We have an integrator who wants a radiation survey ground vehicle for one customer, a yard that strips old ships. It goes unmanned into holds, machinery spaces and stores, measures gamma and reports live, so nobody has to walk in first. They'll take thirty a year. Build cost should stay around €15,000 without the probe. They service it on site with hand tools, so smashed running gear or dead drive electronics must be quick to swap. They'll also add kit of their own: 50 kg on top in all, our measuring set included.

The site sets the size: at most 1200 long, 760 wide and 800 mm high, able to turn round in a 1.3 m passage, and under 120 kg before they add anything, because four people sometimes carry it. Loaded, it has to climb 30° ramps, stand there with the power off, and get over hoses and sills of 80 mm. 1.5 m/s on the flat is enough. Their chargers are 48 V and their tender says 1600 W of drive power, at least an hour of normal survey driving per charge, and IP65, since it gets hosed down after every job. Count on 3 g when it drops off a sill.

The probe is fixed: a 50.8 x 50.8 mm lanthanum bromide crystal on a 2 inch phototube, 64 mm across and 225 long. It only has to look forward and level. The measuring side draws up to 8 W and must keep reporting for 8 hours even if the vehicle dies in there. We need a stop button on the outside, and a way to drag a dead one out.

---

**What the ramp and the passage ask of each wheel**

I start with the loaded weight. The vehicle should come out near 100 kg. About 20 kg of that is measuring set and its mountings, which already count in the 50 kg, so I plan on 130 kg all up. On 30° that pulls back with 130 × 9.81 × sin 30° = 638 N. On a 165 mm wheel radius it is 105 N m in total. The lower pair carries most of the weight on a ramp. If it did all the work, each wheel would need 53 N m.

The 1.3 m passage decides the steering. With a 680 mm wheelbase and front wheels at 35°, the turning radius is 680 / tan 35° = 970 mm, so a steered vehicle needs well over 2 m. Tracks turn on the spot, but they hold dirt that has to be hosed out and they add wearing parts. I take four driven wheels and steer by skidding. The outermost point in a turn is a tyre shoulder about 590 mm from the centre, so it sweeps 1.18 m. Skidding costs torque, but a tyre can't ask for more than its grip. A loaded front tyre carries about 400 N, and 0.8 × 400 × 0.165 = 53 N m. Ramp and turn ask for the same wheel.

The tender's 1600 W makes 400 W a wheel. A 48 V servo motor gives 1.27 N m, and through 50:1 at 90% that is 57 N m. At 6000 rpm the wheel turns at 120 rpm, or 2.07 m/s. The motor's 1.3 N m spring-applied brake holds 65 N m at the wheel with the power off.

**Where the motors go**

Hub motors would put cables across the suspension and the weight on the wrong side of the springs. Motors in line with the axles don't fit: motor, brake and encoder are 130 mm long before the reducer, so a pair takes 260 of the 440 mm between the tyres. That leaves 90 mm a side for reducer, shaft and suspension. I use right-angle reducers and lay the motors lengthwise. Two heads, each 63 mm deep, stand side by side in a hull 134 mm wide inside, with 8 mm between them.

That hull is the sealed heart of the vehicle: 3 mm mild steel, folded to a hat section, with welded bulkheads. The reducers bolt to its bare wall, which takes their torque and heat. Milled aluminium would be lighter, but the €15,000 decides for laser-cut, folded and welded steel. Fixings are pressed-in studs and nuts, so few holes need a seal of their own.

**Keeping four tyres down**

On a rigid frame one stone lifts a wheel, and the shock goes on toward a glass phototube. Each wheel gets two equal 130 mm wishbones, which keep it upright. The coil-overs lie crosswise above the hull, where hoses can't catch them. The damper's 22 mm stroke gives ±25 mm at the wheel. The front spring is squeezed 11.5 mm at 58 N/mm, which is 667 N; levers of 56 and 130 mm make that 287 N at the wheel. The rear springs are softer, at 36 N/mm, because the probe and the payload sit forward.

The hub runs in two 6204 bearings 20 mm apart. A skidding turn is their worst case: 320 N at 165 mm radius gives 2.6 kN on each, plus about 0.6 kN from the wheel's load on the outer one, against a static rating of some 6.5 kN. A double-jointed shaft rated at 100 N m joins hub and reducer and slides in a greased spline, so the reducer carries no road load. Wishbones and uprights are milled from 6061. The bracket that carries a whole corner is sawn from stock channel, which is much cheaper than a billet part at 120 a year.

**A level probe on a soft deck**

The probe only looks forward, so I leave out a pan and tilt head. It lies in three foam rings in a 178 mm aluminium tube, behind a turned cone with a 2 mm wall, about 4.5 mm at the very tip. A drum behind holds the pulse electronics. Two milled clamps, 190 mm apart and lined with rubber, hold the pod.

The clamps, on a 12.7 mm plate, and the electronics box stand on a 4.76 mm deck on four rubber mounts. With 50 kg over the clamps, each front mount carries 490 × 543 / 737 / 2 = 181 N, plus a little for the deck, against 400 N. At 3 g that is 543 N, against a shock rating of 1600 N. The deck will flex, perhaps 10 mm at 3 g, an estimate still to be tested. So the electronics box has its own floor on four pads, and its gasket doesn't depend on the deck.

The mounts stand on two slotted 30 x 30 profiles. Their lower slots stay open for the integrator's brackets.

**Power, and what comes off on site**

A 48 V, 20 Ah pack stands on feet on the hull's lid, which keep its case 6 mm clear. The servo drives could sit in the hull, but then a dead one means opening the seal. I put two in each of two sealed boxes on the hull's flanks. A box plugs in as it slides onto four studs, and drops out after four nuts with no lead on it. A corner comes off by four nuts and one damper pin. Each drive limits its supply to 15 A, so with 3 A for the 24 V converter the vehicle draws 63 A at most through an 80 A breaker.

Motor leads stay inside the hull and run to the boxes' connectors; no cable crosses the suspension. The measuring set has its own 3.7 V, 30 Ah cell.

End covers, wheel covers, fascias and arch pieces are printed in nylon powder. A mould would be spread over thirty front fascias a year, and the price aim rules it out. The shell, hatch and boxes are laser-cut aluminium.

Assembly runs from the inside out: weld and coat the frame, fit gear motors, wire the open hull from above, close the lid. Then come end covers and guards, corners, shell and rails, battery and wheels. The deck follows with its box already closed on the bench, then the pod, and the control boxes last.

**Check against the brief**

- Size: met, 1070 x 688 x 692 mm against 1200 x 760 x 800.
- Turning in 1.3 m: met when it turns about its middle, 1.18 m swept. With the load in front it turns about a point further forward and the tail swings wider, so that is to be tested.
- Mass: met by estimate, 101 kg against 120. The camera, tow line and lead that are still missing add to it.
- 50 kg on top: met at the mounts with its centre between the clamps, as above; all of it over one mount would be too much.
- 30° loaded: met in torque, 53 N m against 57 driving and 65 braked, with the lower pair doing all the work; the upper pair's share is left for rolling drag and the tow line's pull. It also needs a grip of tan 30° = 0.58, which wet steel may not give: to be tested, with other tyres if it fails. Tipping nose down isn't shown: the loaded centre of mass has to be worked out.
- 80 mm hoses and sills: clearance met, 115 mm at ride height and 90 with all springs bottomed, less the tyres' squash, which has to be measured. Climbing a sill is to be tested.
- 1.5 m/s: met, 2.07.
- 48 V and 1600 W: met, with a 48 V pack and 4 × 400 W. Whether their chargers suit a lithium pack and the charging socket's 20 A fuse has to be asked.
- One hour: met while the average stays under 960 W. At a usual 300 W or so it is about three hours; at full power the pack gives 38 A and lasts only half an hour.
- Measuring for 8 hours: met when the cell starts the run full. A three-hour run and 8 more hours take 11 × 8 = 88 Wh, and the cell holds 30 × 3.7 = 111. One of 20 Ah holds 74 Wh, or 9 hours. The traction pack doesn't charge it, so if the vehicle died more than an hour into a run, less than 8 would be left.
- Going in alone and reporting live: missed. A steel ship may cut off the radio and the modem, which is to be tested. When no valid command has come for half a second, the controller stops the wheels and closes the brakes; at 2.07 m/s the vehicle rolls about 1 m before it starts to slow. There is no camera, so out of sight the driver depends on one that the integrator adds. The vehicle must bring its own camera, and carry picture, commands and readings by wire as well, in the lead that it trails for recovery. Where a camera sees past the cone, how its picture gets into that lead, and where the lead enters the sealed hull have to be worked out.
- IP65, and 3 g on the whole vehicle: to be tested.
- Flammable vapour: open. Nothing in the model is explosion-protected, so unless the yard can rule vapour out, the electrics must change.
- Stop button: met, with one on each flank, because someone pinned on the right can't reach the left one. Either cuts the drives and the brakes close. Recovery: missed. There is a tow eye, and 24 V from outside lifts the brakes, but someone has to walk up to connect both. So that nobody has to, it must drive in with tow line and release lead attached. How long they are, and how the lead is tied to the line so that a snag doesn't pull its plug, have to be worked out; whether it can pull them round corners, and turn round in the passage without catching them in its wheels, is to be tested.
- Site swaps: met for corners and control boxes, at four nuts each and a corner's damper pin; open for gear motors.
- Cost: not costed, and it must be before release. Folded sheet, stock channel and profile, and printed covers without moulds serve it.

Some weak spots stay open. Changing the battery means taking off the deck and the hatch. A gear motor also needs the shell, the hull's lid and its own corner off. The integrator has to say whether those two may take that long. The cone reaches 53 mm ahead of everything else, so it meets a wall first: the front bumper must reach past it. The tow eye is only at the rear; the front needs one too. The 80 N m peak exceeds the reducer's 60 N m rating, so the drives end it after 3 s and fall back to 57; its maker has to confirm those 3 s. With a full battery the braking energy goes to a resistor good for 670 W for a minute and 140 W for good. The driver can't judge that, and its thermostat acts only at 80 °C, so the controller also caps the speed by the power that comes back: 600 W in the first minute of a descent and 140 W after it. About 80% of the slope's power comes back, so on 30° that is 600 / (638 × 0.8) = 1.2 m/s, and then 0.27.

The model that follows has no camera, no wired link and no trailing line or lead, and release waits for them.

design.py (build123d, millimetres) builds the pieces and their assembly, and ends with product, the parts list, where each made piece names the folder of its shop programs. Its other words: bodies: what moves as one, the first standing still; joins: how the copies of a body hold; joints: a tree, each at 0 in the pose drawn; stops: copies that meet at the end of a range; loops: pins that close a linkage; couples: gears, screws, belts and cables; rolls: how it runs on the floor; springs: their two ends; cables: drawn only; order: each copy with the way it comes from, and how far; show: about six seconds of the product at work; along: threaded on before the wire is fixed; bends: pressed aside as the other moves; carries: the load of its use; yearly: how many are made in a year; spec: the ratings, loads, sizes and flows of such a product; drives: what moves each axis; tools: tool points with their payload. Part 1 of 5:

FILE: design.py
"""Radiation survey ground vehicle: a skid-steered four-wheel chassis with a gamma spectrometer pod. The cone points to -x."""
import math

from build123d import *


# Axles and wheels
AXLE_X, AXLE_Z, WHEEL_Y = 340, 165, 282
TYRE_SIDE = [(86, 47), (100, 57), (118, 62), (136, 58), (150, 47), (160, 28)]  # radius and half width, from the rim to the crown
TYRE_WALL, GROOVES, GROOVE_R = 7, 15, 2.2
RIM_SEAT, RIM_FLANGE, RIM_WELL, RIM_HALF, RIM_T = 76.2, 86, 69, 47, 3  # 6 inch rim
COVER_D, COVER_H, COVER_WALL, COVER_SCREW_R = 128, 18, 2.5, 45.5
TRIANGLE_R, TRIANGLE_BAND, TRIANGLE_T = 56, 5, 1.9
VALVE_R, VALVE_Z, VALVE_D = 50, 20, 8  # an angled valve behind the cover

# Hub
UPRIGHT_Y0, UPRIGHT_Y1, UPRIGHT_W, UPRIGHT_H, UPRIGHT_BORE, UPRIGHT_SHOULDER = 240, 283, 60, 62, 41, 3
SHAFT_D, SEAT_D, BEARING_D, BEARING_W, BEARING_RING, SPACER_W = 20, 20.01, 47, 14, 28.6, 6  # 6204-2RS on a k6 seat
CLIP_T, CLIP_GROOVE, CLIP_SLOT = 1.75, 49.5, 1.85  # DIN 472
BEARING_Y = (UPRIGHT_Y0 + UPRIGHT_SHOULDER, UPRIGHT_Y0 + UPRIGHT_SHOULDER + BEARING_W + SPACER_W)
CLIP_Y = BEARING_Y[1] + BEARING_W
HUB_END, HUB_FACE, HUB_D, HUB_T, HUB_PILOT, HUB_COLLAR, HUB_PCD = 215, 294, 75, 9, 36, 27, 58
HEX_FLATS, HEX_END, HEX_LEAD, SET_SCREW_Y = 17, 238.5, 2.5, 228  # the hexagon that the shaft's yoke drives
RING_T, RING_GROOVE, RING_SLOT = 1.2, 19, 1.3  # DIN 471

# Drive line
JOINT_Y, YOKE_D, YOKE_NECK, YOKE_EAR, YOKE_GAP, CROSS_PIN = (100, 198), 32, 16, 14, 18, 8
SPLINE_ROOT, SPLINE_D, SPLINE_W, SPLINE_LEAD, STUB_END, STUB_LAND = 21, 25, 5, 4, 16, 62  # ISO 14, six teeth; the round land runs in the seal
FLANGE_RING, FLANGE_GROOVE, WIPER = (52, 2), (2.7, 1.5), (31, 4)  # O-ring in the reducer's flange, its groove, and the output's seal
HEAD_W, HEAD_DEEP, PILOT_D, FLANGE_PCD, OUTPUT_D = 70, 63, 50, 70, 35
MOTOR_D, STAGE_D, STAGE_END, MOTOR_FACE, MOTOR_END, BRAKE_END, ENCODER_END, RATIO = 60, 56, 85, 105, 183, 213, 235, 50
PEAK_TORQUE = 80  # N m at each wheel
MOTOR_SOCKET, ENCODER_SOCKET = (14, 36), 10  # length and height over the axis; length

# Suspension
PIVOT_Y, ARM_L, LOWER_Z, UPPER_Z, ARM_T = 88, 130, 127, 217, 18
ARM_LUG, ARM_NOTCH, ARM_CROTCH, ARM_SLOT = 8, (32, 24, 40), 114, (21, 76, 36, 14)
BRACKET_W, BRACKET_LEG, BRACKET_T, BRACKET_Z0, BRACKET_Z1, BRACKET_WINDOW = 127, 50.8, 6.35, 115, 227, 66
BRACKET_IN, BRACKET_STUDS = 57.5, [(x, z) for x in (-47, 47) for z in (146, 192)]  # the legs' milled inner faces
BRACKET_PINS, PILOT_L, PILOT_HOLE, PILOT_SLOT, LEAD_IN = [(x, 169) for x in (-47, 47)], 12, 6.2, 8, 1  # one pin in a hole, one in a slot
BUSH_D, BUSH_L, BUSH_FLANGE, PIN_D, END_PLAY = 12, 6, 1, 10, 0.2
PIN_L, PIN_SEAT, PIN_LEAD, PIN_TAP = 20, 10, 0.5, 16  # ISO 7379: half of each shoulder lies in an H7 seat, which takes its shear and bending
ARM_HALF = BRACKET_IN - BUSH_FLANGE - END_PLAY
FORK_HALF = UPRIGHT_W / 2 + BUSH_FLANGE + END_PLAY
CLEVIS_W, CLEVIS_T, EYE_D, EYE_W, EYE_PIN, EYE_WASHER = 28.575, 4.763, 8, 18, 30, 3
HORN_Y, HORN_L, HORN_H, HORN_BEVEL, HORN_SCREW = 150, 44, 57.15, 10, 10
TOWER_Y, TOWER_L, TOWER_H, TOWER_SCREW, DAMPER_Z = 25.4, 76, 47.625, 28, 273
DAMPER_OPEN, DAMPER_STROKE, DAMPER_END, PISTON, BUMP_STOP_L = 135, 22, 76, (44, 50), 8  # as sold: eye to eye when open, and stroke
DAMPER_L, SPRING_FROM, SPRING_L, SPRING_BORE = HORN_Y - TOWER_Y, 28, 67, 26
FRONT_SPRING, REAR_SPRING = (5.6, 5.5, 78.5), (5, 6, 80)  # wire, coils and free length: 58 N/mm under the pod, 36 N/mm behind

# Frame
FRAME_T, HULL_X, HULL_Y, HULL_Z0, HULL_Z1, HULL_RIM = 3.04, 415, 70, 123, 236, 94
HULL_IN, FLOOR_Z, END_X = HULL_Y - FRAME_T, HULL_Z0 + FRAME_T, HULL_X + FRAME_T
GASKET_T, GASKET_GAP, LID_T = 2.4, 1.6, 3.04  # foam as cut and as squeezed; an M6 washer at each screw stops the squeeze
LID_Z = HULL_Z1 + GASKET_GAP + LID_T
LEDGE_T, LEDGE_X, LEDGE_LAP, LEDGE_SCREW = 4.76, {-1: 288, 1: 245}, 30, (20, 20)  # the cross members that carry the springs
LID_X0, LID_X1 = [s * (x + LEDGE_LAP) for s, x in LEDGE_X.items()]
RIM_SCREWS = [(113 * k - 306, y) for k in range(6) for y in (-85, 85)]  # outside the gasket's sealing band
LID_HOLE, WASHER_ROOM, PANEL_HOLE = 6.4, 11.8, 16.4  # the foam grips each washer
LAMP_PORT, PORT_X, GLAND_Y, STOP_PORT, LINK_PORT = {-1: (388, 0), 1: (388, -44)}, 296, 13, -39, 39  # tapped M16 x 1.5 in the ledges
SERVICE_Z, SERVICE_SIZE, SERVICE_OPENING, SERVICE_SCREWS = 198, (140, 112), (112, 60), (60, 48)  # a plate on the rear bulkhead; its upper nuts stand clear of the ledge's weld
BREAKER_Z, SOCKETS_Z = 212, 181  # the main breaker lies flat in the plate's middle, between the reducers and the ledge
SERVICE_PORTS = {"Charge fuse": (-44, BREAKER_Z), "Charge socket": (-42, SOCKETS_Z), "Voltmeter": (42, SOCKETS_Z), "Vent plug": (-14, SOCKETS_Z), "Release socket": (14, SOCKETS_Z), "Converter fuse": (44, BREAKER_Z)}
TOW_T, TOW_W, TOW_L, TOW_HOLE = 6.35, 44, 65, 24
RACK_Z, RACK_SIZE, RACK_NOSE, RACK_FLANGE, RACK_SCREW = 170, (136, 22, 16), 8, (156, 26, 6), 73  # blind-mating connector from the hull to each control box
BULKHEAD_Y, BULKHEAD_Z0, BULKHEAD_EAR, BULKHEAD_WAIST = 135, 118, 158, 270
OUTRIGGER_X, OUTRIGGER_Y, OUTRIGGER_Z = 235, 186, (140, 228)
TAB_FROM, TAB_TO, TAB_L, TAB_SCREW, TAB_HOLE = 12, 66, 20, 26, 11  # tabs under the shell: along its shoulder, and out from the bend
LEAD_NOTCH = (20, 18)  # in each bulkhead's top, for the lamps' lead

# Shell
SHELL_T, SHELL_R, SHELL_Z, SHELL_FLAT = 1.9, 3, 325, 90  # folded facets with small crease radii
SHOULDER, WING, SKIRT = (14, 113), (17, 96), (76, 50)  # each facet's bend and width
SHELL_X, SHELL_TIP, SHELL_TIP_AT, ARCH_X, WING_X, SKIRT_X = 464, 486, 71, 125, 87, 82
HATCH_X0, HATCH_X1, HATCH_Y, HATCH_LAP, OPENING_W = -395, 345, 86, 23, 136
HATCH_SCREWS = [(HATCH_X0 + 10, 0), *[(x, y) for x in (HATCH_X0 + 10, (HATCH_X0 + HATCH_X1) / 2, HATCH_X1 - 10) for y in (-78, 78)]]
GROMMET_AT, GROMMET_HOLE = (375, 50), 30  # a plug passes through it
STOP_AT, STOP_GUARD, STOP_GUARD_T, STOP_HORN, STOP_HOLE = 50, 62, 2, 24, 22.5  # 22 mm panel hole, IEC 60947-5-1
CHEEK_PROUD, CHEEK_LAP, CHEEK_WALL, CHEEK_FOOT = 10, 16, 3, (190, 262)
TRIM_X, TRIM_SIZE, TRIM_BACK = (140, 415), (8, 5), 1.5  # the dark edging on each wheel arch: where it runs, its depth and width, and its wall over the edge

# Lamps and end covers
FASCIA_Z0, FASCIA_WALL, FASCIA_PLAY, LAMP_LEAD = 288, 3, 0.8, (20, 305)
FASCIA_ROWS = [(0, 470, 486, 303, 288), (SHELL_FLAT, 470, 486, 303, 288), (126, 482, 506, 297, 283), (146, 487, 506, 297, 283), (163, 490, 496, 296, 286)]  # y, top edge, nose x, nose z, underside
FASCIA_SCREWS = [(y * s, z) for y, z in ((60, 305), (146, 294)) for s in (-1, 1)]
TAIL_RAIL, TAIL_RAIL_X, TAIL_RAIL_W, STAY_Y, STAY_W = [(163, 290), (166, 319, 10), (133, 342, 20)], 487, 10, 64, 8
LENS_Y, LENS_W, LENS_X, LENS_Z = 136, 16, 494, 294
BAR_L, BAR_W, BAR_T, STRIP_L, STRIP_W, STRIP_T = 116, 11, 6, 172, 5, 2.5
NOSE_ROWS = [(132, 436, 30, 428, 66), (245, 477, 44, 461, 92), (282, 484, 50, 476, 122)]  # z, then x and y of the face's edge and of the flank's
NOSE_WALL, NOSE_SLOT, STRAKE_HALF = 3, (9, 176, 240), 13
NOSE_STRAKE = [(466, 80, 249), (421, 108, 207)]  # the crest of the rib that runs down each flank
COVER_SCREWS = [(y * s, z) for y, z in ((88, 167), (104, 235)) for s in (-1, 1)]
TAIL_X, TAIL_Y, TAIL_Z = 480, 76, (150, 195, 287)
DRAIN_L, DRAIN_W, DRAIN_R = 8, 20, 3  # a notch in the floor of each end cover

# Guards
TUBE_D, TUBE_WALL, TUBE_R = 15.875, 1.5, 25.4
LUG_T, LUG_L, LUG_W, LUG_HOLE = 4.76, 58, 22, 21
BUMPER_Z, BUMPER_LEG, BUMPER_KNEE, BUMPER_X, BUMPER_Y = 167, 118, 466, 497, 84
GUARD_Y, GUARD_LOW, GUARD_HIGH, GUARD_LEG, GUARD_CORNER, GUARD_KNEE, GUARD_END = 303, 140, 200, 115, 100, 190, (172, 264)
POST_X, POST_TIP, STRAP_T, STRAP_L, STRAP_HOLE = 76, 4, 9.525, 90, 14
FOOT_HOLES = (22, 42)

# Control boxes and what they hold
CASE_T, CASE_R, CORNER_GAP = 3.04, 4, 0.3
CASE_X, CASE_Y1, CASE_Z0, CASE_H, CASE_EAR, CASE_EAR_Z = 85, 235, 135, 86, 105, (149, 191)  # the boxes lie behind the guards
CASE_Y0 = HULL_Y + GASKET_GAP
CASE_W, CASE_Y = CASE_Y1 - CASE_Y0, (CASE_Y0 + CASE_Y1) / 2
CASE_STUDS = [(x, z) for x in (-97, 97) for z in (158, 182)]  # a socket wrench reaches their nuts between the guard's tubes
CASE_LEDGE, CASE_SCREW = (17, 130), (94, 55)
DRIVE_SIZE, DRIVE_Y, DRIVE_Z, DRIVE_SCREW, CASE_VENT_Y, CASE_BREAKER_Z = (30, 108, 62), 170, 173, 44, 125, 192
DRIVE_PORTS = {"power": 196, "signal": 183}  # the heights of its two sockets
CONTROLLER_SIZE, CONTROLLER_Y, BOARD_T, BOARD_EDGE, STANDOFF_H, POST_H = (90, 100), 170, 1.6, 5, 12, 18
SWITCHGEAR = {"Bus block": (2, (50, 44, 28)), "Contactor": (55, (40, 38, 56)), "Diode block": (87, (20, 44, 18))}  # x and size
SWITCHGEAR_EAR, SWITCHGEAR_FOOT, WIDE_WASHER = 29, 4, (12, 4.3, 1)  # their ears' reach and thickness, and an ISO 7093 washer
TRAY_X, TRAY_Y, TRAY_RIM, TRAY_H, TRAY_STUD = (-23, 94), 40, 62, 22, (12, 52)  # a folded tray carries them, clear of the hull's floor
TRAY_Z = FLOOR_Z + TRAY_H
CHOPPER_X, CHOPPER_SIZE, CHOPPER_EAR, CHOPPER_FUSE = -59, (68, 84, 26), 51, (-135, 216)  # its fuse sits in the hull's right wall
BATTERY_X, BATTERY_SIZE, BATTERY_EAR, BATTERY_AIR, BATTERY_PLUG_Z = -40, (480, 130, 66), (249, 45), 6, 48  # it stands on feet, clear of the warm lid

# Breakers: single-pole hydraulic-magnetic DC types with stud terminals, and a sealed toggle on a 1/2-32 bushing
MAIN_BREAKER, BOX_BREAKER = (63.5, 47, 49, 6, 16), (50.8, 42, 35, 5, 14)  # the case's length and depth; the studs' pitch, thread and length
BREAKER_W, BREAKER_COLLAR, BREAKER_RING, BREAKER_GROOVE = 19, 2, (14, 1.5), (2, 1.15)  # an O-ring in the case's face seals on the panel
BUSHING_D, BUSHING_L, BUSHING_FLAT, BUSHING_PITCH, BUSHING_PLAY = 12.7, 13, 5.5, 0.794, 0.4
TOGGLE_AT, TOGGLE_L, TOGGLE_D, TOGGLE_BALL, TOGGLE_THROW = 8, 24, 5, 9, 15
MAIN_LUG, BOX_LUG = (6, 12, 2, 7.5, 12.5, 22), (5, 9.5, 1.7, 5.5, 10.5, 19)  # angled: stud, palm, thickness, barrel, reach and rise
STRAIGHT_LUG, RING_LUG = (5, 9.5, 1.7, 5.5, 18), (6, 12, 0.8, 4.9, 21.5)
STRAIGHT_LEAN, RING_LEAN = 40, 20  # each points up by this much

# Rails and deck
RAIL, RAIL_Y, RAIL_Z, RAIL_X0, RAIL_X1 = 30, 148, 343, -430, 335
SLOT_W, SLOT_LIP, SLOT_ROOM, SLOT_DEEP, RAIL_BORE = 8.2, 2.2, 16.5, 9, 6.8  # slot 8 profile
END_CAP_T, END_CAP_PEG = 3, (6.88, 8)
FOOT_W, FOOT_TOE, FOOT_THREAD, WIDE_HOLE = 19.05, 8.5, 16, 8  # wide holes take up the welded frame's scatter
BUFFER_T, MOUNT_D, MOUNT_END, MOUNT_H, MOUNT_X = 8, 26, 17, 25, (-419, 318)
BEAM_T, BEAM_W, PAD_D, TONGUE, TONGUE_SCREW = 6.35, 26, 16, (388, 100), (376, 88)  # the deck's rear screws stand behind the box, on a beam across the mounts
DECK_T, DECK_X0, DECK_X1, DECK_Y = 4.76, -431, 358, 170
DECK_Z = RAIL_Z + RAIL + MOUNT_H + BEAM_T + DECK_T
PLATE_T, PLATE_X, PLATE_L, PLATE_W = 12.7, -161, 460, 330
PLATE_POCKET, PLATE_THREAD = 9, 8.6
PLATE_POCKETS = [(-197, 38), (-64, 150), (130, 158)]  # middle and length
PLATE_SCREWS = [(x, y) for x in (-159, 31, 219) for y in (-120, 120)]

# Clamps and pod
CLAMP_X, CLAMP_W, CLAMP_H, CLAMP_T, CLAMP_R, COLLAR_D, COLLAR_L = (-320, -130), 250, 135, 20, 40, 200, 60
CLAMP_GAP, EAR_T, EAR_BOLT, CLAMP_EYE, CLAMP_SCREW = 1.5, 14, (20, 113), (106, 97), 60
CLAMP_BLEND, CLAMP_ROUND = 2.286, 3  # at the collar's root, and on the plate's edge
CLAMP_RUN_OUT, CLAMP_PILOT = 24, 0.5  # the rounded edge runs out above the ears
LINER_T, LINER_SQUEEZE, LINER_ARC = 2, 0.3, 359
POD_Z = DECK_Z + PLATE_T + CLAMP_H
POD_D, POD_WALL, CONE_X, CONE_L, CONE_R, CONE_WALL = 177.8, 3.175, -487, 74, 34, 2
POD_BORE = POD_D - 2 * POD_WALL
POD_SEAT, SPIGOT_D, SPIGOT_L, SPIGOT_BORE, CONE_SCREW, CONE_SEAL, CONE_FLAT = 172.6, 172.4, 24, 151, 17, 5.5, 12.5  # the seal stops short of the screws' holes
SEAL_CORD, SEAL_DEEP, SEAL_W, SEAL_LEAD = 3, 2.4, 3.8, (1.8, 30)  # the lead-in's depth and angle
DRUM_D, DRUM_X, DRUM_L, DRUM_WALL, DRUM_MOUTH, DRUM_FLANGE, STEP_T = 235, -92, 118, 3, 209, 18, 6.35
POD_L = DRUM_X - CONE_X
CAP_T, CAP_SPIGOT, CAP_RECESS, CAP_PCD, CAP_SEAL = 8, 11, 192, 222, 3
PROBE_X, PROBE_D, PROBE_L, CRYSTAL, CAN_L, TUBE_L = -520, 64, 225, 50.8, 68, 115
FOAM_T, FOAM_X, SOCKET_H, PIN_PCD = 25, (-460, -411, -362), 12, 44
ANALYSER_SIZE, ANALYSER_AT, SUPPLY_AT, SUPPLY_EAR, PILLAR_H = (100, 56), 44, -50, 34, 15

# Electronics box
EBOX_X, EBOX_L, EBOX_W, EBOX_H, BOX_T, BOX_R = 233, 246, 324, 107, 1.9, 2
EBOX_DRIP, EBOX_FLOOR, EBOX_OPENING = 3, (236, 314), (190, 268)  # the cover hangs past the box's own floor and sheds the rain below the gasket
COVER_PITCH, EBOX_FOOT = (73, 74), (65, 122)  # 14 screws draw the floor onto the gasket, and four pads keep it off the deck
EBOX_Z0, EBOX_REAR, EBOX_BASE = DECK_Z + EBOX_DRIP, EBOX_X + EBOX_L / 2, DECK_Z + BEAM_T
AERIAL_Y, AERIAL_Z, AERIAL_X, AERIAL_TOP = 46, 490, 436, 664
EBOX_PORTS = {"pod": (0, 480), "link": (120, 445), "alarm": (115, 475), "switch": (-115, 475), "charge": (-80, 460), "vent": (80, 460)}
LOGGER_SIZE, LOGGER_AT, MODEM_AT, MODEM_EAR = (90, 100), (280, -62), (280, 58), 48
RECEIVER_AT, RECEIVER_SIZE, RECEIVER_EAR = (187, 100), (44, 26, 14), 27
CELL_X, CELL_SIZE, CELL_STRAP, PAD_T = 187, (70, 150, 22.5), (41, 45), 5  # the pads leave the cell room to swell
CELL_Z = EBOX_BASE + (POST_H + PILLAR_H + CASE_T - CELL_SIZE[2]) / 2

PITCH = {3: 0.5, 4: 0.7, 5: 0.8, 6: 1, 8: 1.25}
CLEAR = {3: 3.4, 4: 4.5, 5: 5.5, 6: 6.6, 8: 9}
CORE = {3: 2.5, 4: 3.3, 5: 4.2, 6: 5, 8: 6.8}
SUNK = {3: 6.8, 6: 13.5}
CLINCH = {4: (5.4, 7.9, 2), 5: (6.4, 8.7, 2), 6: (8.7, 11, 4)}  # shank, body, height
EDGE_BREAK = 0.3  # on the cut edges that a hand meets
STANDOFF_D, STUD_D, STUD_L, WASHER_T = 4.2, 6, 18, 1.6
SIDES = (-1, 1)
UP = (Align.CENTER, Align.CENTER, Align.MIN)
HALF_TURN, UPSIDE_DOWN = Rot(0, 0, 180), Rot(180, 0, 0)
ENDS = {-1: HALF_TURN, 1: Location()}


# ---------------------------------------------------------------- features

def sin(angle):
    return math.sin(math.radians(angle))


def cos(angle):
    return math.cos(math.radians(angle))


def ring_of(radius, count, start=0):
    return [(radius * cos(start + 360 * k / count), radius * sin(start + 360 * k / count)) for k in range(count)]


def hexagon(flats, start=0):
    return ring_of(flats / 2 / cos(30), 6, start)


def corners_of(x, y):
    return [(a * x, b * y) for a in SIDES for b in SIDES]


def board_holes(size):
    return corners_of(size[0] / 2 - BOARD_EDGE, size[1] / 2 - BOARD_EDGE)


def both_sides(half):
    """A whole outline from its half at +x."""
    return [*half, *[(-p[0], *p[1:]) for p in half[::-1] if p[0]]]


def outline(points):
    """A sketch through points; a third number rounds that corner."""
    area = sum(a[0] * b[1] - b[0] * a[1] for a, b in zip(points, [*points[1:], points[0]]))
    with BuildSketch(mode=Mode.PRIVATE) as flat:
        Polygon(*[p[:2] for p in points[:: 1 if area > 0 else -1]], align=None)
        for x, y, radius in [p for p in points if len(p) == 3]:
            fillet(flat.vertices().sort_by_distance((x, y, 0))[0], radius)
    return flat.sketch.faces()[0]


def slab(plane, points, thick, mode=Mode.ADD):
    """Extrudes an outline from a plane."""
    extrude(plane * outline(points), amount=abs(thick), dir=plane.z_dir * math.copysign(1, thick), mode=mode)


def turned(points, mode=Mode.ADD):
    """Revolves an outline of (radius, z) about Z."""
    revolve(Plane.XZ * outline(points), Axis.Z, mode=mode)


def drill(plane, spots, d, depth, point=False):
    """Holes into the face that the plane lies on."""
    tip = d / 2 / math.tan(math.radians(59)) if point else 0
    tool = Solid.revolve(Plane.XZ * outline([(0, 0), (d / 2, 0), (d / 2, -depth), (0, -depth - tip)]), 360, Axis.Z)
    add([plane.location * Pos(*spot) * tool for spot in spots], mode=Mode.SUBTRACT)


def tap(plane, spots, d, depth):
    """Blind tapped holes, drilled two pitches deeper."""
    drill(plane, spots, CORE[d], depth + 2 * PITCH[d], point=True)
    drill(plane, spots, d, depth)


def countersink(plane, spots, d, depth):
    """Holes for ISO 10642 screws."""
    with Locations(*[plane.location * Pos(*spot) for spot in spots]):
        CounterSinkHole(CLEAR[d] / 2, SUNK[d] / 2, depth, 90)


def pin_seat(plane, spots):
    """Flat-bottomed H7 seats for the pivot screws' shoulders, with a lead-in."""
    with Locations(*[plane.location * Pos(*spot) for spot in spots]):
        CounterSinkHole(PIN_D / 2, PIN_D / 2 + PIN_LEAD, PIN_SEAT, 90)


def window(plane, middle, length, height, radius, depth):
    x, y = middle
    slab(plane, [(x + a * length / 2, y + b * height / 2, radius) for a, b in ((-1, -1), (1, -1), (1, 1), (-1, 1))], -depth, Mode.SUBTRACT)


def bushing_outline(play=0):
    """A breaker's bushing, or with play, its hole; the flat keeps the case from turning."""
    with BuildSketch(mode=Mode.PRIVATE) as flat:
        Circle((BUSHING_D + play) / 2)
        with Locations((0, BUSHING_FLAT + play / 2)):
            Rectangle(BUSHING_D, BUSHING_D, align=(Align.CENTER, Align.MIN), mode=Mode.SUBTRACT)
    return flat.sketch.faces()[0]


def breaker_hole(plane, spot, depth):
    extrude(plane.location * Pos(*spot) * bushing_outline(BUSHING_PLAY), amount=-depth, mode=Mode.SUBTRACT)


def bent(plane, a, b, angle, t, r):
    """The plane of a flange on the edge a to b of a sheet that lies on the plane, to the edge's right; its y runs out from the bend."""
    edge = Plane(plane.from_local_coords(a), x_dir=plane.from_local_coords(b) - plane.from_local_coords(a), z_dir=plane.z_dir)
    centre = t + r if angle > 0 else -r
    return Plane(edge.location * Pos(0, 0, centre) * Rot(angle, 0, 0) * Pos(0, 0, -centre))


def facet(plane, points, t, broken=0):
    """One flat of a sheet that is folded along the plane's x. Its free edges, which run across the folds, may be broken."""
    with BuildPart(mode=Mode.PRIVATE) as flat:
        slab(top(0), points, t)
        if broken:
            chamfer([edge for edge in flat.edges() if abs((edge @ 1 - edge @ 0).Y) > 0.01], broken)
    add(plane.location * flat.part)


def flange(plane, a, b, angle, points, t, r, broken=0):
    """Bends that flange: points is its outline, from (0, 0) round to the far end of the bend."""
    start, end = plane.from_local_coords(a), plane.from_local_coords(b)
    along = (end - start).normalized() * math.copysign(1, angle)
    cut = Face(Wire.make_polygon([start, end, end + plane.z_dir * t, start + plane.z_dir * t]))
    add(Solid.revolve(cut, abs(angle), Axis(start + plane.z_dir * (t + r if angle > 0 else -r), along)))
    face = bent(plane, a, b, angle, t, r)
    facet(face, [(0, 0), *points, ((end - start).length, 0)], t, broken)
    return face


def facing(origin, normal, across=None):
    """A plane on a face; its x is the product's x, or y on a face that looks along x."""
    return Plane(origin, x_dir=across or ((0, 1, 0) if abs(normal[0]) > 0.9 else (1, 0, 0)), z_dir=normal)


def top(z):
    return Plane.XY.offset(z)


def side(y):
    """The face at y that looks to -y: sketch x is x, sketch y is z."""
    return Plane.XZ.offset(-y)


def end(x):
    """The face at x that looks to +x: sketch x is y, sketch y is z."""
    return Plane.YZ.offset(x)


def shoulder(along, above=0):
    """y and z of a point on the shell's shoulder, from its crease down the slope."""
    return SHELL_FLAT + along * cos(SHOULDER[0]) + above * sin(SHOULDER[0]), SHELL_Z - along * sin(SHOULDER[0]) + above * cos(SHOULDER[0])


def under_shell(y):
    return SHELL_Z - SHELL_T / cos(SHOULDER[0]) - max(abs(y) - SHELL_FLAT, 0) * math.tan(math.radians(SHOULDER[0]))


def setback(angle):
    """From a crease of the shell to the start of its bend."""
    return (SHELL_R + SHELL_T) * math.tan(math.radians(angle / 2))


def wing(along, above=0):
    (y, z), slope = shoulder(SHOULDER[1]), SHOULDER[0] + WING[0]
    return y + along * cos(slope) + above * sin(slope), z - along * sin(slope) + above * cos(slope)


def skirt(along, above=0):
    (y, z), slope = wing(WING[1]), SHOULDER[0] + WING[0] + SKIRT[0]
    return y + along * cos(slope) + above * sin(slope), z - along * sin(slope) + above * cos(slope)


def horn_eye(swing):
    """From the damper's eye on the tower to its eye on the horn."""
    y, z = HORN_Y - PIVOT_Y, DAMPER_Z - UPPER_Z
    return PIVOT_Y + y * cos(swing) - z * sin(swing) - TOWER_Y, UPPER_Z + y * sin(swing) + z * cos(swing) - DAMPER_Z


def arm_swing(length):
    """The arms' angle when the damper is that long."""
    high = DAMPER_Z - UPPER_Z
    horn, tower = math.hypot(HORN_Y - PIVOT_Y, high), math.hypot(PIVOT_Y - TOWER_Y, high)
    spread = lambda span: math.degrees(math.acos((horn ** 2 + tower ** 2 - span ** 2) / (2 * horn * tower)))
    return round(spread(DAMPER_L) - spread(length), 2)


BUMP, DROOP = DAMPER_OPEN - DAMPER_STROKE - DAMPER_L, DAMPER_OPEN - DAMPER_L
ARM_RANGE = [arm_swing(DAMPER_L + DROOP), arm_swing(DAMPER_L + BUMP)]
DAMPER_RANGE = [round(math.degrees(math.atan2(*horn_eye(swing)[::-1])) + 0.1 * math.copysign(1, swing), 1) for swing in ARM_RANGE]
SHAFT_SWING = round(math.degrees(math.asin(ARM_L * sin(ARM_RANGE[1]) / (JOINT_Y[1] - JOINT_Y[0]))) + 0.1, 1)
TAB_X = FRAME_T + TAB_HOLE  # from a frame plate to the screw in its tab
FEET_X, SHELL_SCREW_X = (TAB_X - HULL_X, OUTRIGGER_X - TAB_X), (TAB_X - OUTRIGGER_X, HULL_X - TAB_X)
REDUCER_SCREWS = ring_of(FLANGE_PCD / 2, 4, 45)
LEDGE_SCREWS = {s: [(x + LEDGE_SCREW[0], k * LEDGE_SCREW[1]) for k in SIDES] for s, x in LEDGE_X.items()}
LID_SCREWS = RIM_SCREWS + [(s * x, y) for s in SIDES for x, y in LEDGE_SCREWS[s]]
TOWER_STUDS = [(AXLE_X, s * TOWER_SCREW) for s in SIDES]
LEDGE_PORTS = {-1: [LAMP_PORT[-1]], 1: [LAMP_PORT[1], *[(PORT_X, y) for y in (STOP_PORT, LINK_PORT, -GLAND_Y, GLAND_Y)]]}
RACK_SCREWS = [(s * RACK_SCREW, RACK_Z) for s in SIDES]
SERVICE_NUTS = [(y, SERVICE_Z + z) for y, z in corners_of(*SERVICE_SCREWS)]


# ---------------------------------------------------------------- frame

def make_hull_tub():
    t = FRAME_T
    with BuildPart() as tub:
        slab(end(-HULL_X), both_sides([(HULL_Y, HULL_Z0, 2 * t), (HULL_Y, HULL_Z1 - t, t), (HULL_RIM, HULL_Z1 - t), (HULL_RIM, HULL_Z1), (HULL_IN, HULL_Z1, 2 * t), (HULL_IN, FLOOR_Z, t)]), 2 * HULL_X)
        walls = side(-HULL_Y)
        drill(walls, [(s * AXLE_X, AXLE_Z) for s in SIDES], PILOT_D + 0.3, 2 * HULL_Y)
        drill(walls, [(s * AXLE_X + x, AXLE_Z + z) for s in SIDES for x, z in REDUCER_SCREWS], CLEAR[6], 2 * HULL_Y)
        drill(walls, HULL_STUDS + HULL_PINS, STUD_D, 2 * HULL_Y)
        window(walls, (0, RACK_Z), *RACK_OPENING, 2, 2 * HULL_Y)
        for turn in ENDS.values():
            countersink(Plane(turn * walls.location), RACK_SCREWS, 3, t + 1)
        drill(side(HULL_IN), [CHOPPER_FUSE], PANEL_HOLE, t)
        drill(top(FLOOR_Z), CHOPPER_STUDS + TRAY_STUDS, STUD_D, t)
        drill(top(HULL_Z1), RIM_SCREWS, CLINCH[5][0], t)
    return tub.part


def add_tab(plane, hand):
    """The tab of a frame plate that carries the shell's shoulder and a rail foot."""
    drop = -SHELL_T - 2 * FRAME_T
    a, b = [(hand * y, z) for y, z in (shoulder(TAB_FROM, drop), shoulder(TAB_TO, drop))][::hand]
    width = TAB_TO - TAB_FROM
    tab = flange(plane, a, b, -90, [(0, TAB_L, 3), (width, TAB_L, 3)], FRAME_T, FRAME_T)
    drill(tab.offset(FRAME_T), [(TAB_SCREW - TAB_FROM if hand > 0 else TAB_TO - TAB_SCREW, TAB_HOLE)], CLINCH[6][0], FRAME_T)


def tab_edge():
    """The sloping top edge of a frame plate, from outside in, where its tab springs."""
    return [shoulder(along, -SHELL_T - 2 * FRAME_T) for along in (TAB_TO + 4, TAB_FROM - 3)]


def make_bulkhead(broken=EDGE_BREAK):
    outer, inner = tab_edge()
    with BuildPart() as plate:
        slab(end(0), both_sides([(BULKHEAD_Y, BULKHEAD_Z0, 12), (BULKHEAD_Y, BULKHEAD_WAIST, 10), (BULKHEAD_EAR, BULKHEAD_WAIST + 14, 6), (BULKHEAD_EAR, outer[1]), outer, inner]), FRAME_T)
        if broken:  # the top edge lies under the shell
            chamfer([edge for face in plate.faces().filter_by(Axis.X) for edge in face.edges() if edge.center().Z < outer[1] - 1], broken)
        for hand in SIDES:
            add_tab(end(0), hand)
        face = end(FRAME_T)
        window(face, (0, inner[1]), LEAD_NOTCH[0], 2 * LEAD_NOTCH[1], 8, FRAME_T)
        drill(face, [(s * BUMPER_LEG, BUMPER_Z + k * LUG_HOLE) for s in SIDES for k in SIDES], CLINCH[6][0], FRAME_T)
        drill(face, FASCIA_SCREWS, CLEAR[4], FRAME_T)
        drill(face, COVER_SCREWS, CLINCH[4][0], FRAME_T)
    return plate.part


def make_rear_bulkhead(broken=EDGE_BREAK):
    with BuildPart() as plate:
        add(make_bulkhead(broken))
        window(end(FRAME_T), (0, SERVICE_Z), *SERVICE_OPENING, 6, FRAME_T)
        drill(end(FRAME_T), SERVICE_NUTS, CLINCH[5][0], FRAME_T)
    return plate.part


def make_tow_eye():
    r = TOW_W / 2
    with BuildPart() as eye:  # in line with the hull's floor
        slab(top(0), [(0, -r), (TOW_L, -r, r - 2), (TOW_L, r, r - 2), (0, r)], TOW_T)
        drill(top(TOW_T), [(TOW_L - r, 0)], TOW_HOLE, TOW_T)
    return eye.part


def make_outrigger(hand=1):
    outer, inner = tab_edge()
    low, high = OUTRIGGER_Z
    points = [(HULL_Y, low), (HULL_Y + 20, low, 10), (OUTRIGGER_Y, high, 10), (OUTRIGGER_Y, under_shell(OUTRIGGER_Y) - 3, 3), outer, inner, (inner[0], high, 4), (HULL_Y, high)]
    with BuildPart() as plate:
        slab(end(0), [(hand * p[0], *p[1:]) for p in points], FRAME_T)
        add_tab(end(0), hand)
        drill(end(FRAME_T), [(hand * GUARD_END[0], GUARD_END[1] + k * LUG_HOLE) for k in SIDES], CLINCH[6][0], FRAME_T)
        drill(end(FRAME_T), [(hand * (HULL_Y + OUTRIGGER_Y) / 2, high + 15)], 44, FRAME_T)  # lightening hole
    return plate.part


def make_outrigger_a():
    return make_outrigger(1)


def make_outrigger_b():
    return make_outrigger(-1)


def make_ledge(s):
    """Roofs one end of the hull, and carries a damper tower and the lid's gasket; its welds are dressed flush."""
    half, face = HULL_IN + 0.1, top(LEDGE_T)
    with BuildPart() as ledge:
        slab(top(0), [(LEDGE_X[s], -half), (HULL_X, -half), (HULL_X, half), (LEDGE_X[s], half)], LEDGE_T)
        drill(face, LEDGE_SCREWS[s], CLINCH[5][0], LEDGE_T)
        drill(face, TOWER_STUDS, STUD_D, LEDGE_T)
        drill(face, LEDGE_PORTS[s], 16, LEDGE_T)
    return ledge.part


def make_front_ledge():
    return make_ledge(-1)


def make_rear_ledge():
    return make_ledge(1)


def make_flat_gasket(size, opening, screws, middle=(0, 0)):
    with BuildPart() as gasket:
        with BuildSketch():
            with Locations(middle):
                RectangleRounded(*size, 4)
                RectangleRounded(*opening, 6, mode=Mode.SUBTRACT)
        extrude(amount=GASKET_T)
        drill(top(GASKET_T), screws, WASHER_ROOM, GASKET_T)
    return gasket.part


LID_SIZE, LID_MIDDLE = (LID_X1 - LID_X0, 2 * HULL_RIM), ((LID_X0 + LID_X1) / 2, 0)


def make_hull_gasket():
    return make_flat_gasket(LID_SIZE, (LID_SIZE[0] - 2 * LEDGE_LAP, 2 * HULL_Y), LID_SCREWS, LID_MIDDLE)


def make_service_gasket():
    return make_flat_gasket(SERVICE_SIZE, SERVICE_OPENING, corners_of(*SERVICE_SCREWS))


def make_service_plate():
    with BuildPart() as plate:  # it is wired on the bench, and draws out on its leads
        with BuildSketch():
            RectangleRounded(*SERVICE_SIZE, 4)
        extrude(amount=LID_T)
        drill(top(LID_T), corners_of(*SERVICE_SCREWS), LID_HOLE, LID_T)
        drill(top(LID_T), [(y, z - SERVICE_Z) for y, z in SERVICE_PORTS.values()], PANEL_HOLE, LID_T)
        breaker_hole(top(LID_T), (0, BREAKER_Z - SERVICE_Z), LID_T)
    return plate.part


def make_hull_lid():
    with BuildPart() as lid:
        with BuildSketch():
            with Locations(LID_MIDDLE):
                RectangleRounded(*LID_SIZE, 4)
        extrude(amount=LID_T)
        drill(top(LID_T), LID_SCREWS, LID_HOLE, LID_T)
        drill(top(LID_T), BATTERY_STUDS, STUD_D, LID_T)
    return lid.part


def make_switchgear_tray():
    t, r = BOX_T, BOX_R
    with BuildPart() as tray:
        slab(end(TRAY_X[0]), both_sides([(TRAY_Y, TRAY_H, r + t), (TRAY_Y, t, r), (TRAY_RIM, t), (TRAY_RIM, 0), (TRAY_Y - t, 0, r + t), (TRAY_Y - t, TRAY_H - t, r)]), TRAY_X[1] - TRAY_X[0])
        drill(top(TRAY_H), SWITCHGEAR_SCREWS, CLINCH[4][0], t)
        drill(top(t), TRAY_STUDS, CLEAR[6], t)
    return tray.part


HULL_STUDS = [(s * AXLE_X + x, z) for s in SIDES for x, z in BRACKET_STUDS] + CASE_STUDS + [(s * (GUARD_LEG + x), GUARD_LOW) for s in SIDES for x in FOOT_HOLES]
HULL_PINS = [(s * AXLE_X + x, z) for s in SIDES for x, z in BRACKET_PINS]
SWITCHGEAR_SCREWS = [(x, s * SWITCHGEAR_EAR) for x, _ in SWITCHGEAR.values() for s in SIDES]
TRAY_STUDS = [(x - s * TRAY_STUD[0], k * TRAY_STUD[1]) for s, x in zip(SIDES, TRAY_X) for k in SIDES]
CHOPPER_STUDS = [(CHOPPER_X, s * CHOPPER_EAR) for s in SIDES]
RACK_OPENING = [v + 1 for v in RACK_SIZE[:2]]
BATTERY_STUDS = [(BATTERY_X + x, y) for x, y in corners_of(*BATTERY_EAR)]


# ---------------------------------------------------------------- corners

def channel(width, height, wall):
    return both_sides([(width / 2, 0), (width / 2, height), (width / 2 - wall, height), (width / 2 - wall, wall)])


def pilot_slot():
    """It lies along the line of the two pins, and takes up the scatter of their pitch."""
    with BuildSketch(mode=Mode.PRIVATE) as flat:
        with Locations(BRACKET_PINS[1]):
            SlotOverall(PILOT_SLOT, PILOT_HOLE)
    return flat.sketch.faces()[0]


def make_corner_bracket():
    with BuildPart() as bracket:
        slab(top(BRACKET_Z0), channel(BRACKET_W, BRACKET_LEG, BRACKET_T), BRACKET_Z1 - BRACKET_Z0)
        slab(top(BRACKET_Z0), both_sides([(BRACKET_IN, BRACKET_T), (BRACKET_IN, BRACKET_LEG - LEAD_IN), (BRACKET_IN + LEAD_IN, BRACKET_LEG)]), BRACKET_Z1 - BRACKET_Z0, Mode.SUBTRACT)
        window(side(0), (0, AXLE_Z), BRACKET_WINDOW, BRACKET_WINDOW, 7, BRACKET_T)
        drill(side(0), BRACKET_STUDS, CLEAR[6], BRACKET_T)
        drill(side(0), BRACKET_PINS[:1], PILOT_HOLE, BRACKET_T)  # pilot pins in the hull set the wheel's alignment
        extrude(side(0) * pilot_slot(), amount=-BRACKET_T, mode=Mode.SUBTRACT)
        drill(end(BRACKET_W / 2), [(PIVOT_Y - HULL_Y, z) for z in (LOWER_Z, UPPER_Z)], BUSH_D, BRACKET_W)  # H7 bush seats
    return bracket.part


def wishbone_outline():
    half, (notch, waist, deep) = ARM_T / 2, ARM_NOTCH
    tip, fork = ARM_L + 10, FORK_HALF + ARM_LUG
    return both_sides([(waist, deep, 8), (notch, 14, 8), (notch, -half, 2), (ARM_HALF, -half, 2), (ARM_HALF, 16, 20), (fork, ARM_CROTCH - 6, 20), (fork, tip, 2), (FORK_HALF, tip, 2), (FORK_HALF, ARM_CROTCH, 5)])


def make_wishbone():
    x, y, length, width = ARM_SLOT
    with BuildPart() as arm:
        slab(top(-ARM_T / 2), wishbone_outline(), ARM_T)
        with BuildSketch():
            with Locations((-x, y), (x, y)):
                SlotCenterToCenter(length, width, rotation=90)
        extrude(amount=ARM_T / 2, both=True, mode=Mode.SUBTRACT)
        drill(top(ARM_T / 2), [(0, HORN_Y - PIVOT_Y + s * HORN_SCREW) for s in SIDES], 6, ARM_T)
        drill(end(ARM_HALF), [(ARM_L, 0)], BUSH_D, 2 * ARM_HALF)  # H7 bush seats
        drill(end(ARM_HALF), [(0, 0)], 8, 2 * ARM_HALF)
        for s in SIDES:
            pin_seat(facing((s * ARM_HALF, 0, 0), (s, 0, 0)), [(0, 0)])
    return arm.part


def upright_outline():
    y, ear, half = PIVOT_Y + ARM_L, ARM_T / 2, UPRIGHT_H / 2
    low, high = LOWER_Z - AXLE_Z, UPPER_Z - AXLE_Z
    return [(UPRIGHT_Y1, -half, 3), (UPRIGHT_Y1, half, 3), (UPRIGHT_Y0 + 18, half, 10), (y + 10, high + ear, 10), (y - ear, high + ear, 8), (y - ear, high - ear, 8), (y + 6, high - ear, 10), (UPRIGHT_Y0, half - 4, 10),
            (UPRIGHT_Y0, low + ear, 8.5), (y - ear, low + ear, 8), (y - ear, low - ear, 8), (UPRIGHT_Y0 - 2, low - ear, 10), (UPRIGHT_Y0 + 14, -half, 10)]


def make_upright():
    outboard = facing((0, UPRIGHT_Y1, 0), (0, 1, 0))
    with BuildPart() as upright:
        slab(end(-UPRIGHT_W / 2), upright_outline(), UPRIGHT_W)
        drill(outboard, [(0, 0)], UPRIGHT_BORE, UPRIGHT_Y1 - UPRIGHT_Y0 + 1)
        drill(outboard, [(0, 0)], BEARING_D, UPRIGHT_Y1 - BEARING_Y[0])  # H7 for two 6204
        drill(outboard.offset(CLIP_Y + CLIP_SLOT - UPRIGHT_Y1), [(0, 0)], CLIP_GROOVE, CLIP_SLOT)
        add(outboard * Solid.make_cone(BEARING_D / 2, BEARING_D / 2 + 0.8, 0.8, top(-0.8)), mode=Mode.SUBTRACT)
        for s in SIDES:
            face, pivots = facing((s * UPRIGHT_W / 2, 0, 0), (s, 0, 0)), [(PIVOT_Y + ARM_L, s * (z - AXLE_Z)) for z in (LOWER_Z, UPPER_Z)]
            drill(face, pivots, CORE[8], UPRIGHT_W)
            drill(face, pivots, 8, PIN_SEAT + PIN_TAP)
            pin_seat(face, pivots)
    return upright.part


def make_clevis(length, height, bevel, eyes, screw):
    lean = height * math.tan(math.radians(bevel))
    with BuildPart() as clevis:
        slab(side(length / 2), channel(CLEVIS_W, height, CLEVIS_T), length)
        slab(end(-CLEVIS_W), both_sides([(length / 2, 0), (length / 2 - lean, height)]), 2 * CLEVIS_W, Mode.INTERSECT)
        drill(end(CLEVIS_W / 2), eyes, EYE_D + 0.03, CLEVIS_W)
        drill(top(CLEVIS_T), [(0, s * screw) for s in SIDES], CLEAR[6], CLEVIS_T)
    return clevis.part


HORN_EYES, TOWER_EYES = [(0, DAMPER_Z - UPPER_Z - ARM_T / 2)], [(s * TOWER_Y, DAMPER_Z - HULL_Z1) for s in SIDES]


def make_horn():
    return make_clevis(HORN_L, HORN_H, HORN_BEVEL, HORN_EYES, HORN_SCREW)


def make_damper_tower():
    return make_clevis(TOWER_L, TOWER_H, 0, TOWER_EYES, TOWER_SCREW)


def make_sleeve(outer, bore, length):
    with BuildPart() as sleeve:
        Cylinder(outer / 2, length, align=UP)
        Cylinder(bore / 2, length, align=UP, mode=Mode.SUBTRACT)
    return sleeve.part


def make_front_spring():
    return make_sleeve(SPRING_BORE + 2 * FRONT_SPRING[0], SPRING_BORE, SPRING_L)


def make_rear_spring():
    return make_sleeve(SPRING_BORE + 2 * REAR_SPRING[0], SPRING_BORE, SPRING_L)


def make_inner_spacer():
    return make_sleeve(HUB_COLLAR, SHAFT_D + 0.2, SPACER_W)


def make_outer_spacer():
    return make_sleeve(BEARING_D - 0.2, UPRIGHT_BORE, SPACER_W)


def hub_outline():
    r, back = SEAT_D / 2, HUB_FACE - HUB_T
    return [(r - HEX_LEAD, HUB_END), (r, HUB_END + HEX_LEAD), (r, CLIP_Y), (HUB_COLLAR / 2, CLIP_Y), (HUB_COLLAR / 2, back), (HUB_D / 2 - 0.5, back), (HUB_D / 2, back + 0.5),
            (HUB_D / 2, HUB_FACE - 0.5), (HUB_D / 2 - 0.5, HUB_FACE), (HUB_PILOT / 2, HUB_FACE), (HUB_PILOT / 2, HUB_FACE + RIM_T - 0.8), (HUB_PILOT / 2 - 0.8, HUB_FACE + RIM_T)]


def make_hub_axle():
    groove = BEARING_Y[0] - RING_SLOT
    with BuildPart() as axle:
        turned([(0, HUB_END), *hub_outline(), (0, HUB_FACE + RIM_T)])
        turned([(RING_GROOVE / 2, groove), (SHAFT_D, groove), (SHAFT_D, BEARING_Y[0]), (RING_GROOVE / 2, BEARING_Y[0])], Mode.SUBTRACT)
        drill(top(HUB_FACE), ring_of(HUB_PCD / 2, 4, 45), 8, HUB_T)
        with BuildSketch(top(HUB_END)):
            Circle(SHAFT_D)
            add(outline(hexagon(HEX_FLATS - 0.04, 30)), mode=Mode.SUBTRACT)
        extrude(amount=HEX_END - HUB_END, mode=Mode.SUBTRACT)
    return axle.part

def make_wheel_cover():
    r, screws = COVER_D / 2, ring_of(COVER_SCREW_R, 3, 270)
    with BuildPart() as cover:
        turned([(0, COVER_H), (r - 8, COVER_H, 3), (r, COVER_H - 6, 3), (r, 0), (r - COVER_WALL, 0), (r - COVER_WALL, COVER_H - 7.5), (r - 9, COVER_H - COVER_WALL), (0, COVER_H - COVER_WALL)])
        with Locations(*screws):
            Cylinder(4.5, COVER_H - 1, align=UP)
        drill(top(COVER_H), screws, CLEAR[3], COVER_H)
        window(side(r + 1), (0, 0), VALVE_D + 3, 2 * (VALVE_Z + WHEEL_Y - HUB_FACE - RIM_T) + VALVE_D + 3, 3, -8)  # notch for the valve
    return cover.part


def make_cover_retainer():
    with BuildPart() as frame:
        slab(top(0), [(*p, 3) for p in ring_of(TRIANGLE_R, 3, 270)], TRIANGLE_T)
        slab(top(0), [(*p, 4.5) for p in ring_of(TRIANGLE_R - 2 * TRIANGLE_BAND, 3, 270)], TRIANGLE_T, Mode.SUBTRACT)
        drill(top(TRIANGLE_T), ring_of(COVER_SCREW_R, 3, 270), CLEAR[3], TRIANGLE_T)
    return frame.part


# ---------------------------------------------------------------- boxes

def make_control_box():
    """Floor, outboard wall, and the inboard wall with its ears; the two ends are welded in."""
    t, r, length = CASE_T, CASE_R, 2 * CASE_X
    y, rise, out = CASE_W / 2 - t - r, CASE_H - t - r, CASE_EAR - CASE_X
    low, high = [z - CASE_Z0 - t - r for z in CASE_EAR_Z]
    half = [(0, low), (-out, low, 4), (-out, high, 4), (0, high), (0, rise)]
    with BuildPart() as box:
        Box(length, 2 * y, t, align=UP)
        flange(top(0), (-CASE_X, y), (CASE_X, y), 90, [(0, rise), (length, rise)], t, r)
        flange(top(0), (CASE_X, -y), (-CASE_X, -y), 90, [*half, *[(length - p[0], *p[1:]) for p in half[::-1]]], t, r)
        inboard = side(-CASE_W / 2)
        window(inboard, (0, RACK_Z - CASE_Z0), *RACK_OPENING, 2, t)
        countersink(inboard, [(x, z - CASE_Z0) for x, z in RACK_SCREWS], 3, t + 1)
        breaker_hole(side(CASE_W / 2 - t), (0, CASE_BREAKER_Z - CASE_Z0), t)
        drill(inboard, [(x, z - CASE_Z0) for x, z in CASE_STUDS], CLEAR[6], t)
        drill(top(t), [(x, y + CONTROLLER_Y - CASE_Y) for x, y in board_holes(CONTROLLER_SIZE)], STANDOFF_D, t)
    return box.part


def make_box_end():
    half = CASE_W / 2 - CASE_T
    with BuildPart() as plate:  # it carries a servo drive and takes its heat
        slab(end(0), both_sides([(half, CASE_T, CASE_R + CORNER_GAP), (half, CASE_H)]), CASE_T)
        drill(end(CASE_T), [(DRIVE_Y - CASE_Y + s * DRIVE_SCREW, DRIVE_Z - CASE_Z0) for s in SIDES], CLEAR[4], CASE_T)
    return plate.part


def make_box_ledge():
    with BuildPart() as ledge:  # holds the lid's nuts outside the gasket
        x0, x1, y = CASE_X, CASE_X + CASE_LEDGE[0], CASE_LEDGE[1] / 2
        slab(top(0), [(x0, -y), (x1, -y, 4), (x1, y, 4), (x0, y)], CASE_T)
        drill(top(CASE_T), [(CASE_SCREW[0], s * CASE_SCREW[1]) for s in SIDES], CLINCH[5][0], CASE_T)
    return ledge.part


def make_control_lid():
    with BuildPart() as lid:
        with BuildSketch():
            RectangleRounded(2 * (CASE_X + CASE_LEDGE[0]), CASE_W, 4)
        extrude(amount=CASE_T)
        drill(top(CASE_T), corners_of(*CASE_SCREW), LID_HOLE, CASE_T)
        drill(top(CASE_T), [(0, CASE_VENT_Y - CASE_Y)], PANEL_HOLE, CASE_T)
    return lid.part


def make_control_gasket():
    with BuildPart() as gasket:
        with BuildSketch():
            RectangleRounded(2 * CASE_X + 4, CASE_W, 1)
            RectangleRounded(2 * CASE_X - 16, CASE_W - 16, 3, mode=Mode.SUBTRACT)
        extrude(amount=GASKET_T)
    return gasket.part


def make_window_gasket():
    half, high = CASE_X, RACK_SIZE[1] + 2
    with BuildPart() as gasket:  # it seals round the connector and its screws
        slab(top(0), both_sides([(half + 3, RACK_Z - high, 4), (half + 3, RACK_Z + high, 4)]), GASKET_T)
        window(top(GASKET_T), (0, RACK_Z), RACK_FLANGE[0], RACK_FLANGE[1], 4, GASKET_T)
    return gasket.part


LOGGER_POSTS = [(LOGGER_AT[0] + x, LOGGER_AT[1] + y) for x, y in board_holes(LOGGER_SIZE)]
RADIO_POSTS = [(MODEM_AT[0], MODEM_AT[1] + s * MODEM_EAR) for s in SIDES] + [(RECEIVER_AT[0] + s * RECEIVER_EAR, RECEIVER_AT[1]) for s in SIDES]
CELL_POSTS = [(CELL_X + x, y) for x, y in corners_of(*CELL_STRAP)]
EBOX_FEET = [(EBOX_X + x, y) for x, y in corners_of(*EBOX_FOOT)]
COVER_NUTS = [(a * COVER_PITCH[0] / 2, b * COVER_PITCH[1]) for a in (-3, -1, 1, 3) for b in range(-2, 3) if abs(a) == 3 or abs(b) == 2]


def make_electronics_floor():
    with BuildPart() as floor:  # every fixing inside the gasket is blind
        with BuildSketch():
            RectangleRounded(*EBOX_FLOOR, 4)
        extrude(amount=CASE_T)
        face = top(CASE_T).shift_origin((-EBOX_X, 0, CASE_T))
        drill(top(CASE_T), COVER_NUTS, LID_HOLE, CASE_T)
        drill(face, EBOX_FEET, CLINCH[5][0], CASE_T)
        drill(face, LOGGER_POSTS + RADIO_POSTS + CELL_POSTS, STANDOFF_D, CASE_T)
    return floor.part


def make_cover_ledge():
    with BuildPart() as ledge:  # a frame, welded all round inside the cover
        with BuildSketch():
            Rectangle(EBOX_L - 2 * BOX_T, EBOX_W - 2 * BOX_T)
            RectangleRounded(*EBOX_OPENING, 6, mode=Mode.SUBTRACT)
        extrude(amount=CASE_T)
        drill(top(CASE_T), COVER_NUTS, CLINCH[5][0], CASE_T)
    return ledge.part


def make_electronics_cover(broken=EDGE_BREAK):
    t, half = BOX_T, EBOX_W / 2
    with BuildPart() as cover:  # roof and sides; the front and the rear are welded in
        slab(end(-EBOX_L / 2), both_sides([(half, EBOX_H, BOX_R + t), (half, 0), (half - t, 0), (half - t, EBOX_H - t, BOX_R)]), EBOX_L)
        if broken:  # the ends' inner edges stay square for the welds
            ends = [edge for face in cover.faces().filter_by(Axis.X) for edge in face.edges()]
            outside = [edge for edge in ends if abs(edge.center().Y) > half - t / 4 or edge.center().Z > EBOX_H - t / 4]
            chamfer(outside + cover.edges().filter_by(Axis.X).group_by(Axis.Z)[0], broken)
    return cover.part


def make_cover_front():
    half = EBOX_W / 2 - BOX_T
    with BuildPart() as plate:
        slab(end(0), both_sides([(half, 0), (half, EBOX_H - BOX_T, BOX_R + CORNER_GAP)]), BOX_T)
    return plate.part


def make_cover_rear():
    with BuildPart() as plate:
        add(make_cover_front())
        drill(end(BOX_T), [(y, z - EBOX_Z0) for y, z in EBOX_PORTS.values()], PANEL_HOLE, BOX_T)
        drill(end(BOX_T), [(s * AERIAL_Y, AERIAL_Z - EBOX_Z0) for s in SIDES], 6.7, BOX_T)  # SMA
    return plate.part


def make_electronics_gasket():
    return make_flat_gasket(EBOX_FLOOR, EBOX_OPENING, COVER_NUTS)


def make_cell_pad():
    with BuildPart() as pad:
        Box(CELL_SIZE[0] + 4, CELL_SIZE[1] + 4, PAD_T, align=UP)
    return pad.part


def make_cell_strap():
    with BuildPart() as strap:
        with BuildSketch():
            RectangleRounded(2 * CELL_STRAP[0] + 10, CELL_SIZE[1] + 4, 4)
        extrude(amount=BOX_T)
        drill(top(BOX_T), corners_of(*CELL_STRAP), CLEAR[3], BOX_T)
    return strap.part


# ---------------------------------------------------------------- shell and trim

HATCH_MIDDLE = ((HATCH_X0 + HATCH_X1) / 2, 0)


def make_shell(broken=EDGE_BREAK):
    t, r, flat = SHELL_T, SHELL_R, SHELL_FLAT - setback(SHOULDER[0])
    widths = SHOULDER[1] - setback(SHOULDER[0]) - setback(WING[0]), WING[1] - setback(WING[0]) - setback(SKIRT[0]), SKIRT[1] - setback(SKIRT[0])
    roof = top(SHELL_Z - t)
    with BuildPart() as shell:
        facet(roof, [(-SHELL_X, -flat), (SHELL_X, -flat), (SHELL_X, flat), (-SHELL_X, flat)], t, broken)
        for s in SIDES:
            face = flange(roof, (-s * SHELL_X, s * flat), (s * SHELL_X, s * flat), -SHOULDER[0], [(SHELL_X - SHELL_TIP, SHELL_TIP_AT, 3), (SHELL_X - ARCH_X, widths[0]), (SHELL_X + ARCH_X, widths[0]), (SHELL_X + SHELL_TIP, SHELL_TIP_AT, 3)], t, r, broken)
            face = flange(face, (SHELL_X - ARCH_X, widths[0]), (SHELL_X + ARCH_X, widths[0]), -WING[0], [(ARCH_X - WING_X, widths[1]), (ARCH_X + WING_X, widths[1])], t, r, broken)
            drill(face.offset(t), [(ARCH_X, STOP_AT - setback(WING[0]))], STOP_HOLE, t)
            flange(face, (ARCH_X - WING_X, widths[1]), (ARCH_X + WING_X, widths[1]), -SKIRT[0], [(WING_X - SKIRT_X, widths[2], 3), (WING_X + SKIRT_X, widths[2], 3)], t, r, broken)
            drill(on_shoulder(0, s), [(x, 0) for x in FEET_X + SHELL_SCREW_X], WIDE_HOLE, t)
        window(top(SHELL_Z), HATCH_MIDDLE, HATCH_X1 - HATCH_X0 - 2 * HATCH_LAP, OPENING_W, 10, t)
        drill(top(SHELL_Z), [GROMMET_AT], GROMMET_HOLE, t)
        drill(top(SHELL_Z), HATCH_SCREWS, CLINCH[4][0], t)
    return shell.part


def on_shoulder(x, hand, above=0):
    """The face of the shell's shoulder at a tab's screw."""
    y, z = shoulder(TAB_SCREW, above)
    return facing((x, hand * y, z), (0, hand * sin(SHOULDER[0]), cos(SHOULDER[0])))


def arch_edge(s, hand):
    """The plane of the shell's middle at a wheel arch: its x runs along the edge from the edging's inner end, and its y outward."""
    ends = [(ARCH_X, SHOULDER[1] - setback(WING[0])), (SHELL_TIP, SHELL_TIP_AT + setback(SHOULDER[0]))]
    first, last = [Vector(s * x, hand * y, z) for x, along in ends for y, z in [shoulder(along, -SHELL_T / 2)]]
    start = first + (last - first) * ((TRIM_X[0] - ARCH_X) / (SHELL_TIP - ARCH_X))
    return Plane(start, x_dir=last - first, z_dir=on_shoulder(0, hand).z_dir * s * hand)


def make_hatch():
    with BuildPart() as hatch:
        with BuildSketch():
            with Locations(HATCH_MIDDLE):
                RectangleRounded(HATCH_X1 - HATCH_X0, 2 * HATCH_Y, 6)
        extrude(amount=SHELL_T)
        drill(top(SHELL_T), HATCH_SCREWS, CLEAR[4], SHELL_T)
    return hatch.part
